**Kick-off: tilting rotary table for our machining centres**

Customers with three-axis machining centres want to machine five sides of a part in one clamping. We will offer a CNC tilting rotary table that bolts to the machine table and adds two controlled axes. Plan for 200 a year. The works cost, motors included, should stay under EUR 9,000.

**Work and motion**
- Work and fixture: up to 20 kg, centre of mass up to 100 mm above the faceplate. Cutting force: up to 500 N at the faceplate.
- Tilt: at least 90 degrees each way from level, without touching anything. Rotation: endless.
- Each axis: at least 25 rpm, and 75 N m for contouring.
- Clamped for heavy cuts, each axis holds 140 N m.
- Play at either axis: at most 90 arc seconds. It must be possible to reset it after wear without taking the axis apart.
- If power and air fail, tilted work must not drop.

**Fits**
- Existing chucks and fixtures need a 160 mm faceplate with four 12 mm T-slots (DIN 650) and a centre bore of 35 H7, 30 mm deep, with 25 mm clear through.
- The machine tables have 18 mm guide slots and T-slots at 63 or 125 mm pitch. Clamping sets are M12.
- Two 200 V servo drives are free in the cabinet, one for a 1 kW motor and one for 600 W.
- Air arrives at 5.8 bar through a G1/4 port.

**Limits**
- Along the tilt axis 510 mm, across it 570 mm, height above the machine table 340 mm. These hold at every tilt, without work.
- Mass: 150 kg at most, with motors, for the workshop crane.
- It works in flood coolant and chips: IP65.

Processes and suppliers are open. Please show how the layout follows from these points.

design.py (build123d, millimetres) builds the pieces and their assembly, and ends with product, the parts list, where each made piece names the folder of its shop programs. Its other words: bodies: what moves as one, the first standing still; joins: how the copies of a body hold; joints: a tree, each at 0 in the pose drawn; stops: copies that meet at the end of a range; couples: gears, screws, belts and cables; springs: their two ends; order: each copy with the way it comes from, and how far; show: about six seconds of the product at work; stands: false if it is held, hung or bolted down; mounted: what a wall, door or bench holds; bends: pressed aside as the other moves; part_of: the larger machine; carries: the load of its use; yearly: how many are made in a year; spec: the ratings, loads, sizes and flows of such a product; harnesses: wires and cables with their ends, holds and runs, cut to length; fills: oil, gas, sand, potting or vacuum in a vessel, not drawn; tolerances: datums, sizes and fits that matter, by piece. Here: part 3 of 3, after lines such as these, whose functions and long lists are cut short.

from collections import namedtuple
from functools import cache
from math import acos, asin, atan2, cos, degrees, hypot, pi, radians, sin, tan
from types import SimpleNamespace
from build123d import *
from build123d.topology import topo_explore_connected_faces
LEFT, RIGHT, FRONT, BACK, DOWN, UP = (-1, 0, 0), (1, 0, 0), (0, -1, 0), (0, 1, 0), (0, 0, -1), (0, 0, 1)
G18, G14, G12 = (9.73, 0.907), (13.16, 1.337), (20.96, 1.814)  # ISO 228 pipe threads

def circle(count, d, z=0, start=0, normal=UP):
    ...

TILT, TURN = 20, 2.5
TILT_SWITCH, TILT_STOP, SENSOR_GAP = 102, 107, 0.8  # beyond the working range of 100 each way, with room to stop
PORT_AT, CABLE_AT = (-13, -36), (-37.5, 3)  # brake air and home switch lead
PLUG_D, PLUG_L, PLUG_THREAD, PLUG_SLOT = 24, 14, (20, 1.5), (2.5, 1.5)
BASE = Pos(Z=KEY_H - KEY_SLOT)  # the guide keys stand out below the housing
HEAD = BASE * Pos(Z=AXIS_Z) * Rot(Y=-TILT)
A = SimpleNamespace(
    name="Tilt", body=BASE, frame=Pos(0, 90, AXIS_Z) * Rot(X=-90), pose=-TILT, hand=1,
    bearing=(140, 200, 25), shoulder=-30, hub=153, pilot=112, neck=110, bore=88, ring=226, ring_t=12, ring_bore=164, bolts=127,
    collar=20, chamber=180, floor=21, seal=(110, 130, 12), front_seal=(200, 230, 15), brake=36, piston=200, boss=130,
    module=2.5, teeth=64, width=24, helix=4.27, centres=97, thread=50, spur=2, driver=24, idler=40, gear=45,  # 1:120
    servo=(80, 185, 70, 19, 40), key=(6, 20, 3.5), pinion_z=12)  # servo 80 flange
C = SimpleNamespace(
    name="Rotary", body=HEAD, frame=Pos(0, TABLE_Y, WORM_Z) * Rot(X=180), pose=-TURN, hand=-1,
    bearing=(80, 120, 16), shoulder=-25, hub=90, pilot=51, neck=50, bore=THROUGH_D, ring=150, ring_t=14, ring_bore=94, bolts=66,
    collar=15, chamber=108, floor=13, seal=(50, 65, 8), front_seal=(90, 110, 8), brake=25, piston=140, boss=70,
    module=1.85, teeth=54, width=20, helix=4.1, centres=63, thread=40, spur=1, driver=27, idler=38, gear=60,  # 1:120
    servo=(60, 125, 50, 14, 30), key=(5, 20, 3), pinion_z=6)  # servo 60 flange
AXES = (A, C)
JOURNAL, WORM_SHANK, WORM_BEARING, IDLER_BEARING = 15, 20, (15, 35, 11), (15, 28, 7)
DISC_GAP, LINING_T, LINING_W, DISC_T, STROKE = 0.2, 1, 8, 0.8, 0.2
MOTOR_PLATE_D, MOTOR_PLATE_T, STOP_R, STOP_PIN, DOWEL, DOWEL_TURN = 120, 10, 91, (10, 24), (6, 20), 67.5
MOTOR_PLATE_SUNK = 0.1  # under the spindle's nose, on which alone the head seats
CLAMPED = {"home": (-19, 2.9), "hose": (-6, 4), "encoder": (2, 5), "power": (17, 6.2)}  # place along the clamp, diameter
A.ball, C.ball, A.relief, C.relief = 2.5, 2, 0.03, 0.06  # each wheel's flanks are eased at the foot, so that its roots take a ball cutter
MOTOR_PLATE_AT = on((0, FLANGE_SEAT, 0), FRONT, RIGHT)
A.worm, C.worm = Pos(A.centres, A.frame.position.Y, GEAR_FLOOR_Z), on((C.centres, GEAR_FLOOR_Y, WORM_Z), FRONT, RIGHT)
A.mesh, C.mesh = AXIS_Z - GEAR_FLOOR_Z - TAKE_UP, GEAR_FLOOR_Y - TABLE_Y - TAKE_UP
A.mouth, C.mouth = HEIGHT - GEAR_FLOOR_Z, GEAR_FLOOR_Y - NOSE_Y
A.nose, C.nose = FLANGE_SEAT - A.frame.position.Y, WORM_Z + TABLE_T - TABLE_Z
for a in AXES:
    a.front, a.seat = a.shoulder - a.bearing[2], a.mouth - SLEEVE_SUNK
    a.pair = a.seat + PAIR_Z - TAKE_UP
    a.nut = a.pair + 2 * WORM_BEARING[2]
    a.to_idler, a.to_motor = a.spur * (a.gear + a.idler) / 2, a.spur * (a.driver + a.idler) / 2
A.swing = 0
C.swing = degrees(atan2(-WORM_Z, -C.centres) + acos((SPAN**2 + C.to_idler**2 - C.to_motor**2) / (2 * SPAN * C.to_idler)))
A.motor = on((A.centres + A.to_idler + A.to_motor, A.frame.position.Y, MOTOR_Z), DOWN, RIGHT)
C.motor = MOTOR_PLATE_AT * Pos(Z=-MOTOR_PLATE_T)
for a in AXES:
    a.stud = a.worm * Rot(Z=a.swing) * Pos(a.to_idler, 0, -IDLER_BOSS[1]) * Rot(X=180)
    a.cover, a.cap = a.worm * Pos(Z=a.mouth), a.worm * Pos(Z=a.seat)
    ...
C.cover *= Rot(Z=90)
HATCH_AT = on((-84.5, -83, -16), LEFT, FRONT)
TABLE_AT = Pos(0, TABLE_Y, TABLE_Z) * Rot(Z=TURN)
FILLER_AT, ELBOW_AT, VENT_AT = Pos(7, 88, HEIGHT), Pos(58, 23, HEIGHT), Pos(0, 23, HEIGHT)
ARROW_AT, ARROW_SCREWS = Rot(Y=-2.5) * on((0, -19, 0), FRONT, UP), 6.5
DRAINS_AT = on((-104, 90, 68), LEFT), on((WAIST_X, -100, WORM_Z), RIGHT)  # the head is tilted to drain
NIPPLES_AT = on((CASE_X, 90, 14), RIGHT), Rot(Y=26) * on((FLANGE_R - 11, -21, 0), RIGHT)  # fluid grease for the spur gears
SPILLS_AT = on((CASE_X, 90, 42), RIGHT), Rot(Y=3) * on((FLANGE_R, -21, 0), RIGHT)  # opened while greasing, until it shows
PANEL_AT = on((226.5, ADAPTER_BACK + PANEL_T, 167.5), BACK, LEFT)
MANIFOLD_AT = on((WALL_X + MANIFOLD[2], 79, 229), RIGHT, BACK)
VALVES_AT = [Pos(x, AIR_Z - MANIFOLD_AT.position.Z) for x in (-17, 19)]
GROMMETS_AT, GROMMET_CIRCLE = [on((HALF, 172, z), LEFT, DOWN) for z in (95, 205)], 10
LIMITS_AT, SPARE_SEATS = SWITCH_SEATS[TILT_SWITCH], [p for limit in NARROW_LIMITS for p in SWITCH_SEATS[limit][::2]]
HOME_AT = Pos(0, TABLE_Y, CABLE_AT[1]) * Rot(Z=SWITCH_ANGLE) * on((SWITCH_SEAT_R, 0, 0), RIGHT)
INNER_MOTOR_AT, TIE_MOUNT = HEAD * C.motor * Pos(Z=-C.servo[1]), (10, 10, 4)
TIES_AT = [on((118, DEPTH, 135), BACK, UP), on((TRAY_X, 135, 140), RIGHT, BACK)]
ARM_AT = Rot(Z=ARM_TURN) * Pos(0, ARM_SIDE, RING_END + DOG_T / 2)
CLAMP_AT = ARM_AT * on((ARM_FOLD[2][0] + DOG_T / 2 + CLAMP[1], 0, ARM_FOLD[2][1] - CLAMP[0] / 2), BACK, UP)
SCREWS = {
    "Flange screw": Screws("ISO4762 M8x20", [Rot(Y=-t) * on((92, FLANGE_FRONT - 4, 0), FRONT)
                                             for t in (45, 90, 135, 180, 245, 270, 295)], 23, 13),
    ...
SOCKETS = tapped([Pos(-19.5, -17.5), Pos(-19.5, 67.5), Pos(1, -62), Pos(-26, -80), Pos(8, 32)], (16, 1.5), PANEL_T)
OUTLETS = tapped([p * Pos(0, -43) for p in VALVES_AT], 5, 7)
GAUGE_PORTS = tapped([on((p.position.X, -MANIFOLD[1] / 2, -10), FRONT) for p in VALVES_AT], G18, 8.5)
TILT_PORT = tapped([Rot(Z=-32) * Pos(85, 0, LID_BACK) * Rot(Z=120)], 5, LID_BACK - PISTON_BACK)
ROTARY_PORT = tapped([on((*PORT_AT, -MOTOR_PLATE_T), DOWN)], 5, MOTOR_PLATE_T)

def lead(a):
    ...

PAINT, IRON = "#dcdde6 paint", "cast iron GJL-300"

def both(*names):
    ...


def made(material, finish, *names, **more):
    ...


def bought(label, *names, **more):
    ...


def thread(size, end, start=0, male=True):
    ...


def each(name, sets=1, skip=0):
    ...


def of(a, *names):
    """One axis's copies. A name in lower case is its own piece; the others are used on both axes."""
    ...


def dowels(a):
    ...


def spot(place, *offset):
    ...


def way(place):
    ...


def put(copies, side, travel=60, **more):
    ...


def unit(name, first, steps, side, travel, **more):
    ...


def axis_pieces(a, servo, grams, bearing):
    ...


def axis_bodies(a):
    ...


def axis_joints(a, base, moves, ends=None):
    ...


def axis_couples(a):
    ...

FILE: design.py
def axis_steps(a):
    """Spindle, brake and worm go into their casting."""
    rear, nose = way(a.fixed), way(a.shaft)
    stops = [put(each("Stop pin", 2), -rear)] if a is A else []
    dog = [put(["Home dog-1"], way(C.spindle * SCREWS["Home dog"].at[0]))] if a is C else []
    spindle = (unit("pinned spindle", of(a, "spindle"), [put(["Stop pin-3"], rear)], -rear, 150) if a is A
               else [put(of(a, "spindle"), -rear, 150)])
    linings = [put([copy], side) for copy, side in zip(each(f"{a.name} lining", 2), (-rear, rear))]
    neck_seal = [put(["Neck seal-1"], rear)] if a is C else []
    return [
        put(of(a, "rear seal"), -rear, 150), put(of(a, "Worm seal"), -nose, 80),
        *unit(f"{a.name} spindle unit", of(a, "bearing inner", "bearing outer"), [
            put(of(a, "bearing ring"), -rear), *stops, *spindle, put(of(a, "wheel"), rear, 80),
            put(of(a, "wheel screw"), rear, 80), put(dowels(a), rear, 80), *dog], -rear, 160),
        put(of(a, "ring screw"), -rear), put(of(a, "front seal"), -rear),
        *unit(f"{a.name} lined disc", of(a, "brake disc"), linings, rear, 60), put(of(a, "disc ring"), rear),
        *unit(f"{a.name} brake unit", of(a, "cylinder cover"), [
            *neck_seal, put(of(a, "cover O-ring"), -rear),
            *unit(f"{a.name} piston unit", of(a, "piston"), [put(of(a, "piston O-ring", "boss O-ring"), rear)], -rear, 30),
            put(of(a, "return spring"), -rear), put(of(a, "boss screw", "piston screw"), -rear)], rear, 60),
        put(of(a, "cylinder screw"), rear),
        put(of(a, "worm"), nose, 260, lead=lead(a), at=spot(a.shaft)), put(of(a, "Worm sleeve"), nose),
        put(each("Jack screw", 4, 4 * AXES.index(a)), nose),
        put(of(a, "Nose bearing inner", "Nose bearing outer"), nose), put(of(a, "Nose nut"), nose),
        put(of(a, "Worm cap"), nose), put(of(a, "Cap screw"), nose),
        put(of(a, "Tail bearing inner", "Tail bearing outer"), -nose),
        {"put": of(a, "Worm key"), "path": [Plane(a.shaft).x_dir * 5, -nose * 60]},
        put(of(a, "gear"), -nose), put(of(a, "Tail nut"), -nose)]


def idler_steps(a):
    out = way(a.idler_at)
    return [*unit(f"{a.name} idler unit", of(a, "idler"), [put(of(a, "Idler bearing inner", "Idler bearing outer"), out),
                                                          put(of(a, "Idler circlip"), out)], out, 60),
            put(of(a, "Idler bush"), out), put(of(a, "Idler screw"), out)]


def pinion_steps(a):
    rotor = Plane(a.rotor)
    return [put(of(a, "servo key"), rotor.x_dir), put(of(a, "pinion"), rotor.z_dir), put(of(a, "Set screw"), rotor.y_dir)]


def screwed(copies, name, side, sets=1):
    return [put(copies, side), put(each(name, sets), side)]


def end(copy, by, place, out=UP, **more):
    return {"on": copy, "by": by, "at": spot(place), "out": (place * Pos(out)).position - place.position, **more}


def cable(kind, d, start, cores, amps, first_pin=1):
    return {"kind": kind, "d": d, "from": start, "to": "socket",
            "cores": [[net if net == "PE" else f"{start} {net}", str(k + 1), str(k + first_pin), colour, amps]
                      for k, (net, colour) in enumerate(cores)]}


def tied(k, bundle):
    return {"tie": f"Tie mount-{k + 1}", "at": spot(TIES_AT[k], 0, 0, TIE_MOUNT[2] + bundle / 2 + 0.1), "along": Plane(TIES_AT[k]).x_dir}


def clamped(name):
    return {"by": "Cable clamp-1", "at": spot(A.disc * CLAMP_AT, CLAMPED[name][0]), "along": way(A.disc * CLAMP_AT)}


def spiral(name, wall):
    """From the clamp once round the tilt axis, like a clock spring, to the adapter's wall."""
    (_, y, _), (_, wall_y, wall_z) = clamped(name)["at"], wall["at"]
    return [*[[x, y, z] for x, z in LOOP], [85, (y + wall_y) / 2, wall_z - 12]]


def socket(k, count, first=1, last=None):
    """The solder cups first to last of a socket with count contacts on a circle."""
    back = BASE * PANEL_AT * SOCKETS.at[k] * Pos(Z=-8)
    cups = {str(n): (back * p).position for n, p in enumerate(circle(count, CONTACT_CIRCLE, start=230), 1) if first <= n <= (last or count)}
    middle = back if first == 1 else Pos(sum(cups.values(), Vector()) / len(cups) - back.position) * back
    return end(f"Socket-{k + 1}", "solder", middle, DOWN, pins=cups, fitted_in_place=True, keyed=f"insert coded {'ABCDE'[k]}")


def harness(name, ends, holds, runs, *cables, **more):
    return {"name": name, "after": "Socket-5", "ends": ends, "holds": holds, "runs": runs, "cables": cables, **more}


# Wiring: the machine's control plugs into five sockets at the back. Leads to the head are clamped at both ends of a loop.
POWER = [("U", "black"), ("V", "grey"), ("W", "brown"), ("PE", "green-yellow")]
ENCODER = [("+5V", "red"), ("0V", "black"), ("DATA+", "green"), ("DATA-", "yellow"), ("BAT+", "orange"), ("BAT-", "white")]
TWO_WIRE = [("+", "brown"), ("-", "blue")]
SIGNALS = ("switch1", "switch2", "switch3", "valve1", "valve2", "pressure1", "pressure2")
HOSE = {"kind": "PU hose 4x2.5", "d": 4, "from": "valve", "to": "brake"}
BLOCK_AT = BASE * MANIFOLD_AT
CONTACT_CIRCLE, LOOP = 10, [(35, 200), (-10, 228), (-65, 190), (-65, 120), (-5, 85)]
PLUGS = [socket(0, 7, last=6), socket(1, 6), socket(2, 8, last=6), socket(3, 4), socket(4, 14)]
LOW, HIGH = [[{"by": copy, "at": spot(BASE * place * p), "along": RIGHT} for p in circle(count, GROMMET_CIRCLE, -6)]
             for copy, place, count in zip(("Lower grommet-1", "Upper grommet-1"), GROMMETS_AT, (4, 2))]
TILT_LEADS = [end("Tilt servo-1", "lead", Pos(p["at"][0], A.motor.position.Y + A.servo[0] / 2, p["at"][2] - 12), BACK) for p in PLUGS[:2]]
ROTARY_LEADS = [end("Rotary servo-1", "lead", INNER_MOTOR_AT * p, DOWN) for p in (Pos(-8, -24), Pos(-15, -14))]
HOSE_ENDS = [end(copy, "fitting", p * Pos(0, -15, 8.5), FRONT)
             for copy, p in zip(each("Hose elbow", 3), [*[BLOCK_AT * p for p in OUTLETS.at], A.cylinder * TILT_PORT.at[0]])]
HARNESSES = [
    harness("Tilt power", {"motor": TILT_LEADS[0], "socket": PLUGS[0]}, {}, [["motor", 81, "socket"]],
            cable("6x0.75 screened cable", 7.5, "motor", POWER + [("BRAKE+", "red"), ("BRAKE-", "white")], 5)),
    harness("Frame earth",
            {"socket": socket(0, 7, first=7),
             "frame": end("Earth screw-1", "ring M4", BASE * SCREWS["Earth screw"].at[0] * Pos(Z=-0.8), BACK, row=UP)}, {},
            [["frame", 115, [263, 188, 95], [257, 190, 140], "socket"]], wires=[["PE", "socket.7", "frame.1", "0.75 mm2 green-yellow"]]),
    harness("Tilt encoder", {"encoder": TILT_LEADS[1], "socket": PLUGS[1]}, {}, [["encoder", 80, "socket"]],
            cable("6x0.14 screened cable", 5, "encoder", ENCODER, 0.2)),
    harness("Rotary power", {"motor": ROTARY_LEADS[0], "socket": PLUGS[3]}, {"clamp": clamped("power"), "wall": LOW[3]},
            [["motor", 105, "clamp", 465, *spiral("power", LOW[3]), "wall", 115, "socket"]],
            cable("4x0.5 screened robot cable", 6.2, "motor", POWER, 3.5)),
    harness("Rotary encoder", {"encoder": ROTARY_LEADS[1], "socket": PLUGS[2]}, {"clamp": clamped("encoder"), "wall": LOW[0]},
            [["encoder", 95, "clamp", 460, *spiral("encoder", LOW[0]), "wall", 90, "socket"]],
            cable("6x0.14 screened robot cable", 5, "encoder", ENCODER, 0.2)),
    harness("Tilt brake hose", {"valve": HOSE_ENDS[0], "brake": HOSE_ENDS[2]}, {"wall": HIGH[0]},
            [["brake", 80, "wall", 215, [195, 160, 185], [197, 130, 150], [196, 75, 150], "valve"]], HOSE),
    harness("Rotary brake hose",
            {"valve": HOSE_ENDS[1], "brake": end("Hose fitting-1", "fitting", HEAD * MOTOR_PLATE_AT * ROTARY_PORT.at[0] * Pos(Z=17),
                                                 after="Hose fitting-1")},
            {"wall": LOW[2], "clamp": clamped("hose")},
            [["brake", 195, spot(HEAD, PORT_AT[0], 110, PORT_AT[1]), "clamp", 520, *spiral("hose", LOW[2]),
              "wall", 180, [195, 150, 105], [196, 105, 135], "valve"]], HOSE),
    harness("Home lead",
            {"socket": socket(2, 8, first=7),
             "home": end("Home switch-1", "lead", HEAD * HOME_AT * Pos(Z=6))},
            {"wall": LOW[1], "clamp": clamped("home")},
            [["home", 330, spot(HEAD, -67, -63, CABLE_AT[1]), spot(HEAD, CABLE_AT[0], -8, CABLE_AT[1]), spot(HEAD, CABLE_AT[0], 110, CABLE_AT[1]),
              "clamp", 530, *spiral("home", LOW[1]), "wall", 90, "socket"]],
            cable("2x0.14 robot cable", 2.9, "home", TWO_WIRE, 0.1, len(ENCODER) + 1)),
    harness("Signals",
            {"socket": PLUGS[4],
             **{f"switch{k}": end(f"Tilt switch-{k}", "lead", A.cylinder * p * Pos(0, 15 * side, -4), (0, side, 0))
                for k, p, side in zip((1, 2, 3), LIMITS_AT, (1, -1, -1))},
             **{f"valve{k}": end(f"Brake valve-{k}", "lead", BLOCK_AT * p * Pos(7.5, -33 + 7 * k, 11), RIGHT) for k, p in enumerate(VALVES_AT, 1)},
             **{f"pressure{k}": end(f"Pressure switch-{k}", "lead", BLOCK_AT * p * Pos(Z=36)) for k, p in enumerate(GAUGE_PORTS.at, 1)}},
            {"wall": HIGH[1], "back": tied(0, 2.9), "tray": tied(1, 5.8),
             "fan": {"at": spot(BASE * PANEL_AT * SOCKETS.at[4], 0, 0, -28), "along": BACK}},
            [["switch1", 170, "wall", 80, [200, 165, 210], "fan", 19, "socket"], ["switch2", 120, "wall"], ["switch3", 150, "back", 110, "wall"],
             ["valve1", 165, [200, 82, 215], [202, 110, 182], [212, 155, 198], "fan"], ["valve2", 100, "fan"],
             ["pressure1", 90, [175, 85, 138], "tray", 110, "fan"], ["pressure2", 51, "tray"]],
            *[cable("2x0.14 robot cable", 2.9, name, TWO_WIRE, 0.1, 2 * k + 1) for k, name in enumerate(SIGNALS)])]

RUBBER, SPRINGY = {"material": "rubber NBR", "finish": "black rubber"}, {"material": "spring steel", "flexible": True}
TILT_RANGE = [TILT - TILT_STOP, TILT + TILT_STOP]
TURNING = ("spindle", "wheel", "wheel screw", "bearing inner", "brake disc", "disc ring", "disc screw")
product = {
    "name": "CNC tilting rotary table",
    "yearly": 200,
    "part_of": "machining centre",
    "stands": False,
    "mounted": ["Housing-1"],
    "pieces": {
        **made(IRON, PAINT, "Housing", "Head", "Adapter"),
        **made("steel C45", "ground steel", "Faceplate", "Guide key"),
        **made("alloy steel 42CrMo4", "ground steel", *both("spindle", "gear", "idler", "pinion")),
        **made("bronze CuAl10", "bronze", *both("wheel")),
        **made("nitriding steel 31CrMoV9", "ground steel", *both("worm")),
        **made("steel C45", "steel", *both("bearing ring", "disc ring", "piston", "cylinder cover"), "Motor plate", "Worm sleeve", "Worm cap"),
        **made("spring steel", "steel", *both("brake disc")),
        **made("spring steel", "steel", *both("return spring"), flexible=True),
        **made("steel C45", "steel", "Idler bush"),
        **made("acetal (POM)", "black plastic", "Cable clamp"),
        **made("aluminium 6061-T6", PAINT, "Top cover", "Side cover", "Head cover"),
        **made("aluminium 6061-T6", "aluminium", "Manifold"),
        **made("aluminium 5052-H32", "aluminium", "Nameplate", "Tag", "Arrow tag"),
        **made("mild steel S235", PAINT, "End cover", "Socket panel", "Hood foot", "Hood lug", "Hood flange", "Rear flange", "Rear end"),
        **made("mild steel S235", "zinc steel", "Dog ring"),
        **made("steel DC01", PAINT, "Hood wall", "Hood top", "Rear cover", "Rear wall", "Hatch", "Gear lid"),
        **made("stainless steel 304", "stainless steel", "Pointer"),
        **made("stainless steel 303", "stainless steel", "Filler plug", threads=thread(PLUG_THREAD, -PLUG_L, -6)),
        **axis_pieces(A, "AC servo motor 80 flange 200 V 1000 W 3.2 Nm, with encoder and holding brake", 3800, "RB14025"),
        **axis_pieces(C, "AC servo motor 60 flange 200 V 600 W 1.9 Nm, with encoder", 1700, "RB8016"),
        **bought("angular contact ball bearing pair 7202-2RS DB 15x35x22, sealed and greased", "Nose bearing inner", "Nose bearing outer"),
        **bought("ball bearing 6202-2RS 15x35x11, sealed and greased", "Tail bearing inner", "Tail bearing outer"),
        **bought("ball bearing 6902-2RS 15x28x7, sealed and greased", "Idler bearing inner", "Idler bearing outer"),
        **bought("bearing nut KM2 M15x1", "Nose nut", "Tail nut", threads=thread((JOURNAL, 1), 5, male=False)),
        **bought("radial shaft seal DIN 3760 20x35x7", "Worm seal", **RUBBER),
        **bought("radial shaft seal DIN 3760 50x62x7", "Neck seal", **RUBBER),
        **bought("parallel key DIN 6885 A 5x5x10", "Worm key", material="steel C45"),
        **bought("circlip DIN 472 28x1.2", "Idler circlip", **SPRINGY),
        **bought("shoulder screw ISO 7379 10x16 M8", "Idler screw", threads=thread((8, 1.25), -29, -16)),
        **bought("ISO4026 M4x4", "Set screw"), **bought("ISO4026 M8x8", "Gallery plug"),
        **bought("ISO4026 M5x8", "Jack screw"), **bought("ISO4026 M6x6", "Spill plug"),
        **bought("flush breather plug M10 with oil-repellent membrane, IP67", "Vent plug", threads=thread((10, 1.5), -8)),
        **bought("grease nipple DIN 71412 A M6", "Grease nipple", threads=thread((6, 1), -5.5)),
        **bought("oil sight glass G1/4 with seal", "Head sight glass", material="brass", finish="nickel", threads=thread(G14, -6)),
        **bought("ISO2338 6x20", "Wheel dowel"), **bought("hardened dowel ISO 8734 10x24", "Stop pin"),
        **bought("ORING 8x1.5", "Port O-ring"), **bought("ORING 64x2", "Lid O-ring"), **bought("ORING 121x2", "Bearing O-ring"),
        **bought("sealing washer DIN 7603 A20x24x1.5", "Filler washer", material="copper", finish="copper"),
        **bought("sintered bronze silencer G1/8", "Exhaust silencer", material="brass", finish="brass", threads=thread(G18, -6)),
        **bought("compression elbow G1/4 for 8 mm tube", "Air elbow", material="brass", finish="brass", threads=thread(G14, -10)),
        **bought("oil sight glass G1/2 with seal", "Sight glass", finish="chrome", inside="black plastic", threads=thread(G12, -9)),
        **bought("hexagon plug G1/8 with seal", "Drain plug", "Head filler", threads=thread(G18, -6)),
        **bought("3/2 solenoid valve 24 V 2 W, flange mount, with seals and silencer", "Brake valve", finish="black plastic", grams=45),
        **bought("pressure switch G1/8 24 V, 1 to 10 bar", "Pressure switch", finish="brass", grams=50, threads=thread(G18, -7)),
        **bought("push-in swivel elbow M5 for 4 mm hose", "Hose elbow", finish="nickel", threads=thread((5, 0.8), -4)),
        **bought("push-in fitting M5 for 4 mm hose", "Hose fitting", finish="nickel", threads=thread((5, 0.8), -4)),
        **bought("inductive proximity switch 8x8x30 24 V 2-wire", "Tilt switch", finish="black plastic", grams=10),
        **bought("inductive proximity switch M8x1 24 V 2-wire, with stop collar", "Home switch", grams=10, threads=thread((8, 1), -16)),
        **bought("M17 panel socket IP67, M16x1.5", "Socket", finish="nickel", grams=35, threads=thread((16, 1.5), -8)),
        **bought("split multi-hole cable grommet 20x13", "Lower grommet", **RUBBER),
        **bought("split two-hole cable grommet 20x13", "Upper grommet", **RUBBER),
        **bought("self-adhesive cable tie mount 10x10", "Tie mount", material="PA6", finish="black plastic"),
        **{name: {"bought": s.size, "finish": "blackened steel" if "4762" in s.size and "Hood" not in name else "stainless steel"}
           for name, s in SCREWS.items()}},
    "bodies": {
        "frame": ["Housing-1"],
        "head": [*of(A, *TURNING), "Head-1", "Motor plate-1", "Dog ring-1", "Stop pin-3", "Pointer-1", "Head cover-1", "Hatch-1",
                 "Bearing O-ring-1", "Lid O-ring-3", "Neck seal-1", "Head filler-1", "Head sight glass-1", *each("Tilt lining", 2), *dowels(A),
                 "Arrow tag-1", "Hose fitting-1", "Port O-ring-3", "Home switch-1", *each("Cable clamp", 2), *each("Jack screw", 4, 4),
                 *of(C, "servo", "motor screw", "bearing outer", "bearing ring", "ring screw", "front seal", "rear seal", "cylinder cover",
                     "cylinder screw", "cover O-ring", "return spring", "boss screw", "Worm sleeve", "Worm cap", "Cap screw", "Worm seal",
                     "Nose bearing outer", "Tail bearing outer", "Idler bearing inner", "Idler bush", "Idler screw", "Drain plug",
                     "Grease nipple", "Spill plug"),
                 *[c for n in ("Flange", "Motor plate", "Pointer", "Head cover", "Hatch", "Arrow", "Clamp") for c in each(f"{n} screw")]],
        "table": [*of(C, *TURNING), "Faceplate-1", "Home dog-1", *each("Faceplate screw"), *each("Rotary lining", 2), *dowels(C)],
        **axis_bodies(A), **axis_bodies(C)},
    # Thread locker holds the bearing nuts and all screws of the drives; thread sealant the gallery, spill and vent plugs and
    # the home switch. These are listed as plain threads
    "joins": [
        *[[f"Hood {name}-1", "Hood wall-1", "weld"] for name in ("top", "foot", "lug", "flange")],  # TIG, dressed flush
        *[[f"Rear {name}-1", wall, "weld"] for name in ("flange", "cover", "end") for wall in each("Rear wall", 2)],  # TIG, unbroken
        *[[f"Rear {name}-1", "Rear end-1", "weld"] for name in ("flange", "cover")], [*each("Rear wall", 2), "weld"],
        ["Tie mount-1", "Housing-1", "glue"], ["Tie mount-2", "Adapter-1", "glue"],
        *[[lining, *of(a, "brake disc"), "glue"] for a in AXES for lining in each(f"{a.name} lining", 2)],  # bonded hot, between flat plates
        ["Neck seal-1", "Rotary cylinder cover-1", "press"],
        ["Lower grommet-1", "Adapter-1", "press"], ["Upper grommet-1", "Adapter-1", "press"],
        ["Stop pin-1", "Tilt bearing ring-1", "press"], ["Stop pin-2", "Tilt bearing ring-1", "press"], ["Stop pin-3", "Tilt spindle-1", "press"],
        *[[pin, copy, "press"] for a in AXES for pin in dowels(a) for copy in of(a, "spindle", "wheel")],
        *[[*of(a, "Idler bearing outer", "idler"), "press"] for a in AXES],
        *[[seal, "Housing-1", "press"] for seal in of(A, "front seal", "rear seal", "Worm seal")],
        *[[seal, "Head-1", "press"] for seal in of(C, "rear seal", "Worm seal")], [*of(C, "front seal", "bearing ring"), "press"]],
    # Each wheel is clocked true and screwed to its spindle; the dowel holes are then drilled and reamed through both at once
    "tolerances": {"together": [[f"{a.name} spindle", f"{a.name} wheel"] for a in AXES],
                   "Motor plate": {"datums": [[50, 0, -MOTOR_PLATE_T], [(MOTOR_PLATE_D - 0.04) / 2, 0, -MOTOR_PLATE_T / 2]],
                                   "features": [{"at": [50, 0, -MOTOR_PLATE_SUNK], "place": 0.04}]},
                   "Tilt spindle": {"datums": [[70, 0, A.nose], [A.bearing[0] / 2, 0, (A.front + A.shoulder) / 2]],
                                    "features": [{"at": [50, 0, A.nose + MOTOR_PLATE_T], "place": 0.04}]}},
    "joints": [*axis_joints(A, "frame", "head", TILT_RANGE), *axis_joints(C, "head", "table")],
    "couples": [*axis_couples(A), *axis_couples(C)],
    "stops": [*[{"joint": "tilt", "at": end, "between": ["Stop pin-3", pin]} for end, pin in zip(TILT_RANGE, each("Stop pin", 2))],
              *[{"joint": f"{a.name.lower()} brake", "at": end, "between": [*of(a, "piston"), f"{a.name} {other}"]}
                for a in AXES for end, other in ((0, "cylinder cover-1"), (STROKE, "lining-2"))]],
    "springs": [{"copy": f"{a.name} return spring-1", "from": [base, spot(a.cylinder * SCREWS[f"{a.name} boss screw"].at[0])],
                 "to": [f"{a.name.lower()} brake", spot(a.cylinder * SCREWS[f"{a.name} piston screw"].at[0])]}
                for a, base in ((A, "frame"), (C, "head"))],
    "bends": [of(a, "return spring", "piston") for a in AXES],
    "order": [
        {"put": ["Housing-1"]}, *axis_steps(A), *screwed(["Dog ring-1"], "Tilt disc screw", BACK),
        *screwed(each("Tilt switch", 3), "Switch screw", BACK, 3), put(["Hose elbow-3"], BACK),
        *unit("rotary motor unit", of(C, "servo", "servo shaft"), [
            *pinion_steps(C), put(["Motor plate-1"], FRONT), put([*of(C, "motor screw"), "Hose fitting-1"], BACK, 150)], FRONT, 160),
        put(each("Motor plate screw"), FRONT),
        *unit("head unit", ["Head-1"], [
            put(["Bearing O-ring-1"], way(HEAD)),
            *axis_steps(C), put(of(C, "disc screw"), way(C.fixed)), *idler_steps(C), put(["Port O-ring-3"], BACK),
            put(["Home switch-1"], way(HEAD * HOME_AT)), put(["Drain plug-2", "Head sight glass-1"], way(HEAD * DRAINS_AT[1])),
            put(["Head filler-1"], way(HEAD))], FRONT, 60),
        put(each("Flange screw"), FRONT, 30),
        put(["Port O-ring-1"], RIGHT), *screwed(["Adapter-1"], "Adapter screw", RIGHT),
        put(["Lower grommet-1", "Upper grommet-1"], RIGHT), *idler_steps(A),
        *unit("valve unit", ["Manifold-1"], [
            put(["Gallery plug-1"], BACK), put(each("Pressure switch", 2), DOWN), put(each("Hose elbow", 2), RIGHT),
            *screwed(each("Brake valve", 2), "Valve screw", RIGHT, 2), put(["Port O-ring-2"], LEFT)], RIGHT, 60),
        put([*each("Manifold screw"), "Tie mount-2"], RIGHT), put(["Tie mount-1"], BACK), put(each("Earth screw"), UP),
        *unit("tilt motor unit", of(A, "servo", "servo shaft"), pinion_steps(A), UP, 60), put(of(A, "motor screw"), UP, 210),
        *screwed(["Gear lid-1"], "Gear lid screw", DOWN), *screwed(each("Guide key", 2), "Key screw", DOWN, 2),
        *[put(of(a, name), way(a.body * p)) for name, at in (("Grease nipple", NIPPLES_AT), ("Spill plug", SPILLS_AT)) for a, p in zip(AXES, at)],
        *[put(copies, Plane(A.disc * ARM_AT).x_dir, 25) for copies in (["Cable clamp-2"], ["Cable clamp-1"], each("Clamp screw"))],
        *screwed(["Socket panel-1"], "Panel screw", BACK), put([*each("Socket", 5), "Exhaust silencer-1"], BACK),
        *unit("rear box", ["Rear wall-1"], [put(["Rear wall-2"], DOWN), put(["Rear flange-1"], FRONT), put(["Rear end-1"], RIGHT),
                                            put(["Rear cover-1"], BACK)], BACK, 100),
        put(each("Rear cover screw"), BACK, 100), put(each("Rear end screw"), RIGHT, 30),
        *unit("hood", ["Hood wall-1"], [put(["Hood flange-1"], DOWN), put(["Hood top-1"], UP), put(["Hood foot-1"], RIGHT),
                                        put(["Hood lug-1"], LEFT), *screwed(["Nameplate-1"], "Nameplate screw", FRONT)], UP, 230),
        put(each("Hood screw"), UP), put(each("Hood back screw"), BACK),
        *screwed(["Faceplate-1"], "Faceplate screw", way(HEAD)), *screwed(["Pointer-1"], "Pointer screw", way(HEAD)),
        *[put([ring], side) for ring, side in zip(each("Lid O-ring", 3), (UP, LEFT, FRONT))],
        *screwed(["Head cover-1"], "Head cover screw", FRONT), *screwed(["Hatch-1"], "Hatch screw", way(HEAD * HATCH_AT)),
        put(["Arrow tag-1"], way(HEAD)), *[put([c], way(HEAD * ARROW_AT * p)) for c, p in zip(each("Arrow screw"), SCREWS["Arrow screw"].at)],
        put(["Drain plug-1"], LEFT), *screwed(["End cover-1"], "End cover screw", LEFT),
        *screwed(["Side cover-1"], "Side cover screw", LEFT), put(["Sight glass-1"], LEFT),
        *screwed(["Top cover-1"], "Top cover screw", UP), *screwed(each("Tag", 3), "Tag screw", UP, 3),
        put(["Filler washer-1"], UP), put(["Filler plug-1", "Vent plug-1", "Air elbow-1"], UP)],
    "show": [{"move": {"tilt motor": 2400, "rotary motor": 10800}, "seconds": 1.2},
             {"move": {"tilt motor": 13200, "rotary motor": 21600}, "seconds": 1.6},
             {"move": {"tilt brake": STROKE, "rotary brake": STROKE}, "seconds": 0.3},
             {"move": {"tilt brake": 0, "rotary brake": 0}, "seconds": 0.3},
             {"move": {"tilt motor": -8400, "rotary motor": 37800}, "seconds": 2.2},
             {"move": {"tilt motor": 0, "rotary motor": 43200}, "seconds": 1.2}],
    "harnesses": HARNESSES,
    "carries": [{"on": ["Faceplate-1"], "newtons": 850}],  # 25 kg of work and 600 N of cutting force
    "fills": [{"in": "Housing-1", "of": "mineral oil", "litres": 0.85}, {"in": "Head-1", "of": "mineral oil", "litres": 0.09}],  # VG 150
    "spec": {
        "size": [511, 458, 305], "grams": 133000,
        "volts": 200, "watts": 1600,  # from the machine's drives, which hold the fuses and the overload protection
        "ip": 65,  # hood, rear box, adapter, motors, head flange and flat covers are bedded in liquid gasket, which is not drawn
        "mates": [["Faceplate-1", "T-slot 12", spot(HEAD * TABLE_AT, 60), way(HEAD)],
                  ["Adapter-1", "servo 80 input", spot(BASE * A.motor), UP],
                  ["Motor plate-1", "servo 60 input", spot(HEAD * C.motor), BACK],
                  ["Housing-1", "G1/4 port", spot(BASE * ELBOW_AT), UP]],
        "work": [{"drive": "tilt motor", "by": "motor", "out": "tilt", "travel": 200, "newtons": 88000, "rated": 3200},
                 {"drive": "rotary motor", "by": "motor", "out": "rotary", "newtons": 88000, "rated": 1900}],
        "loads": [{"on": "Faceplate-1", "newtons": 600, "way": Plane(HEAD).x_dir, "at": spot(HEAD * TABLE_AT)},
                  {"on": "Faceplate-1", "newtons": 2500, "way": FRONT, "at": spot(HEAD * TABLE_AT, 0, 0, 100)},  # the bearings' 250 N m
                  {"joint": "tilt", "newton_metres": 88}, {"joint": "rotary", "newton_metres": 88},
                  {"in": "Manifold-1", "bar": 6}],
        "flows": [{"of": "air", "bar": 6, "bore": 2, "in": start, "out": stop} for start, stop in (
            (spot(BASE * ELBOW_AT, 0, 44, 18), spot(BLOCK_AT * VALVES_AT[1], 0, 0, -1)),
            (spot(BLOCK_AT * VALVES_AT[1], 0, -8, -1), spot(BLOCK_AT * OUTLETS.at[1], 0, -14, 8.5)))]},
}
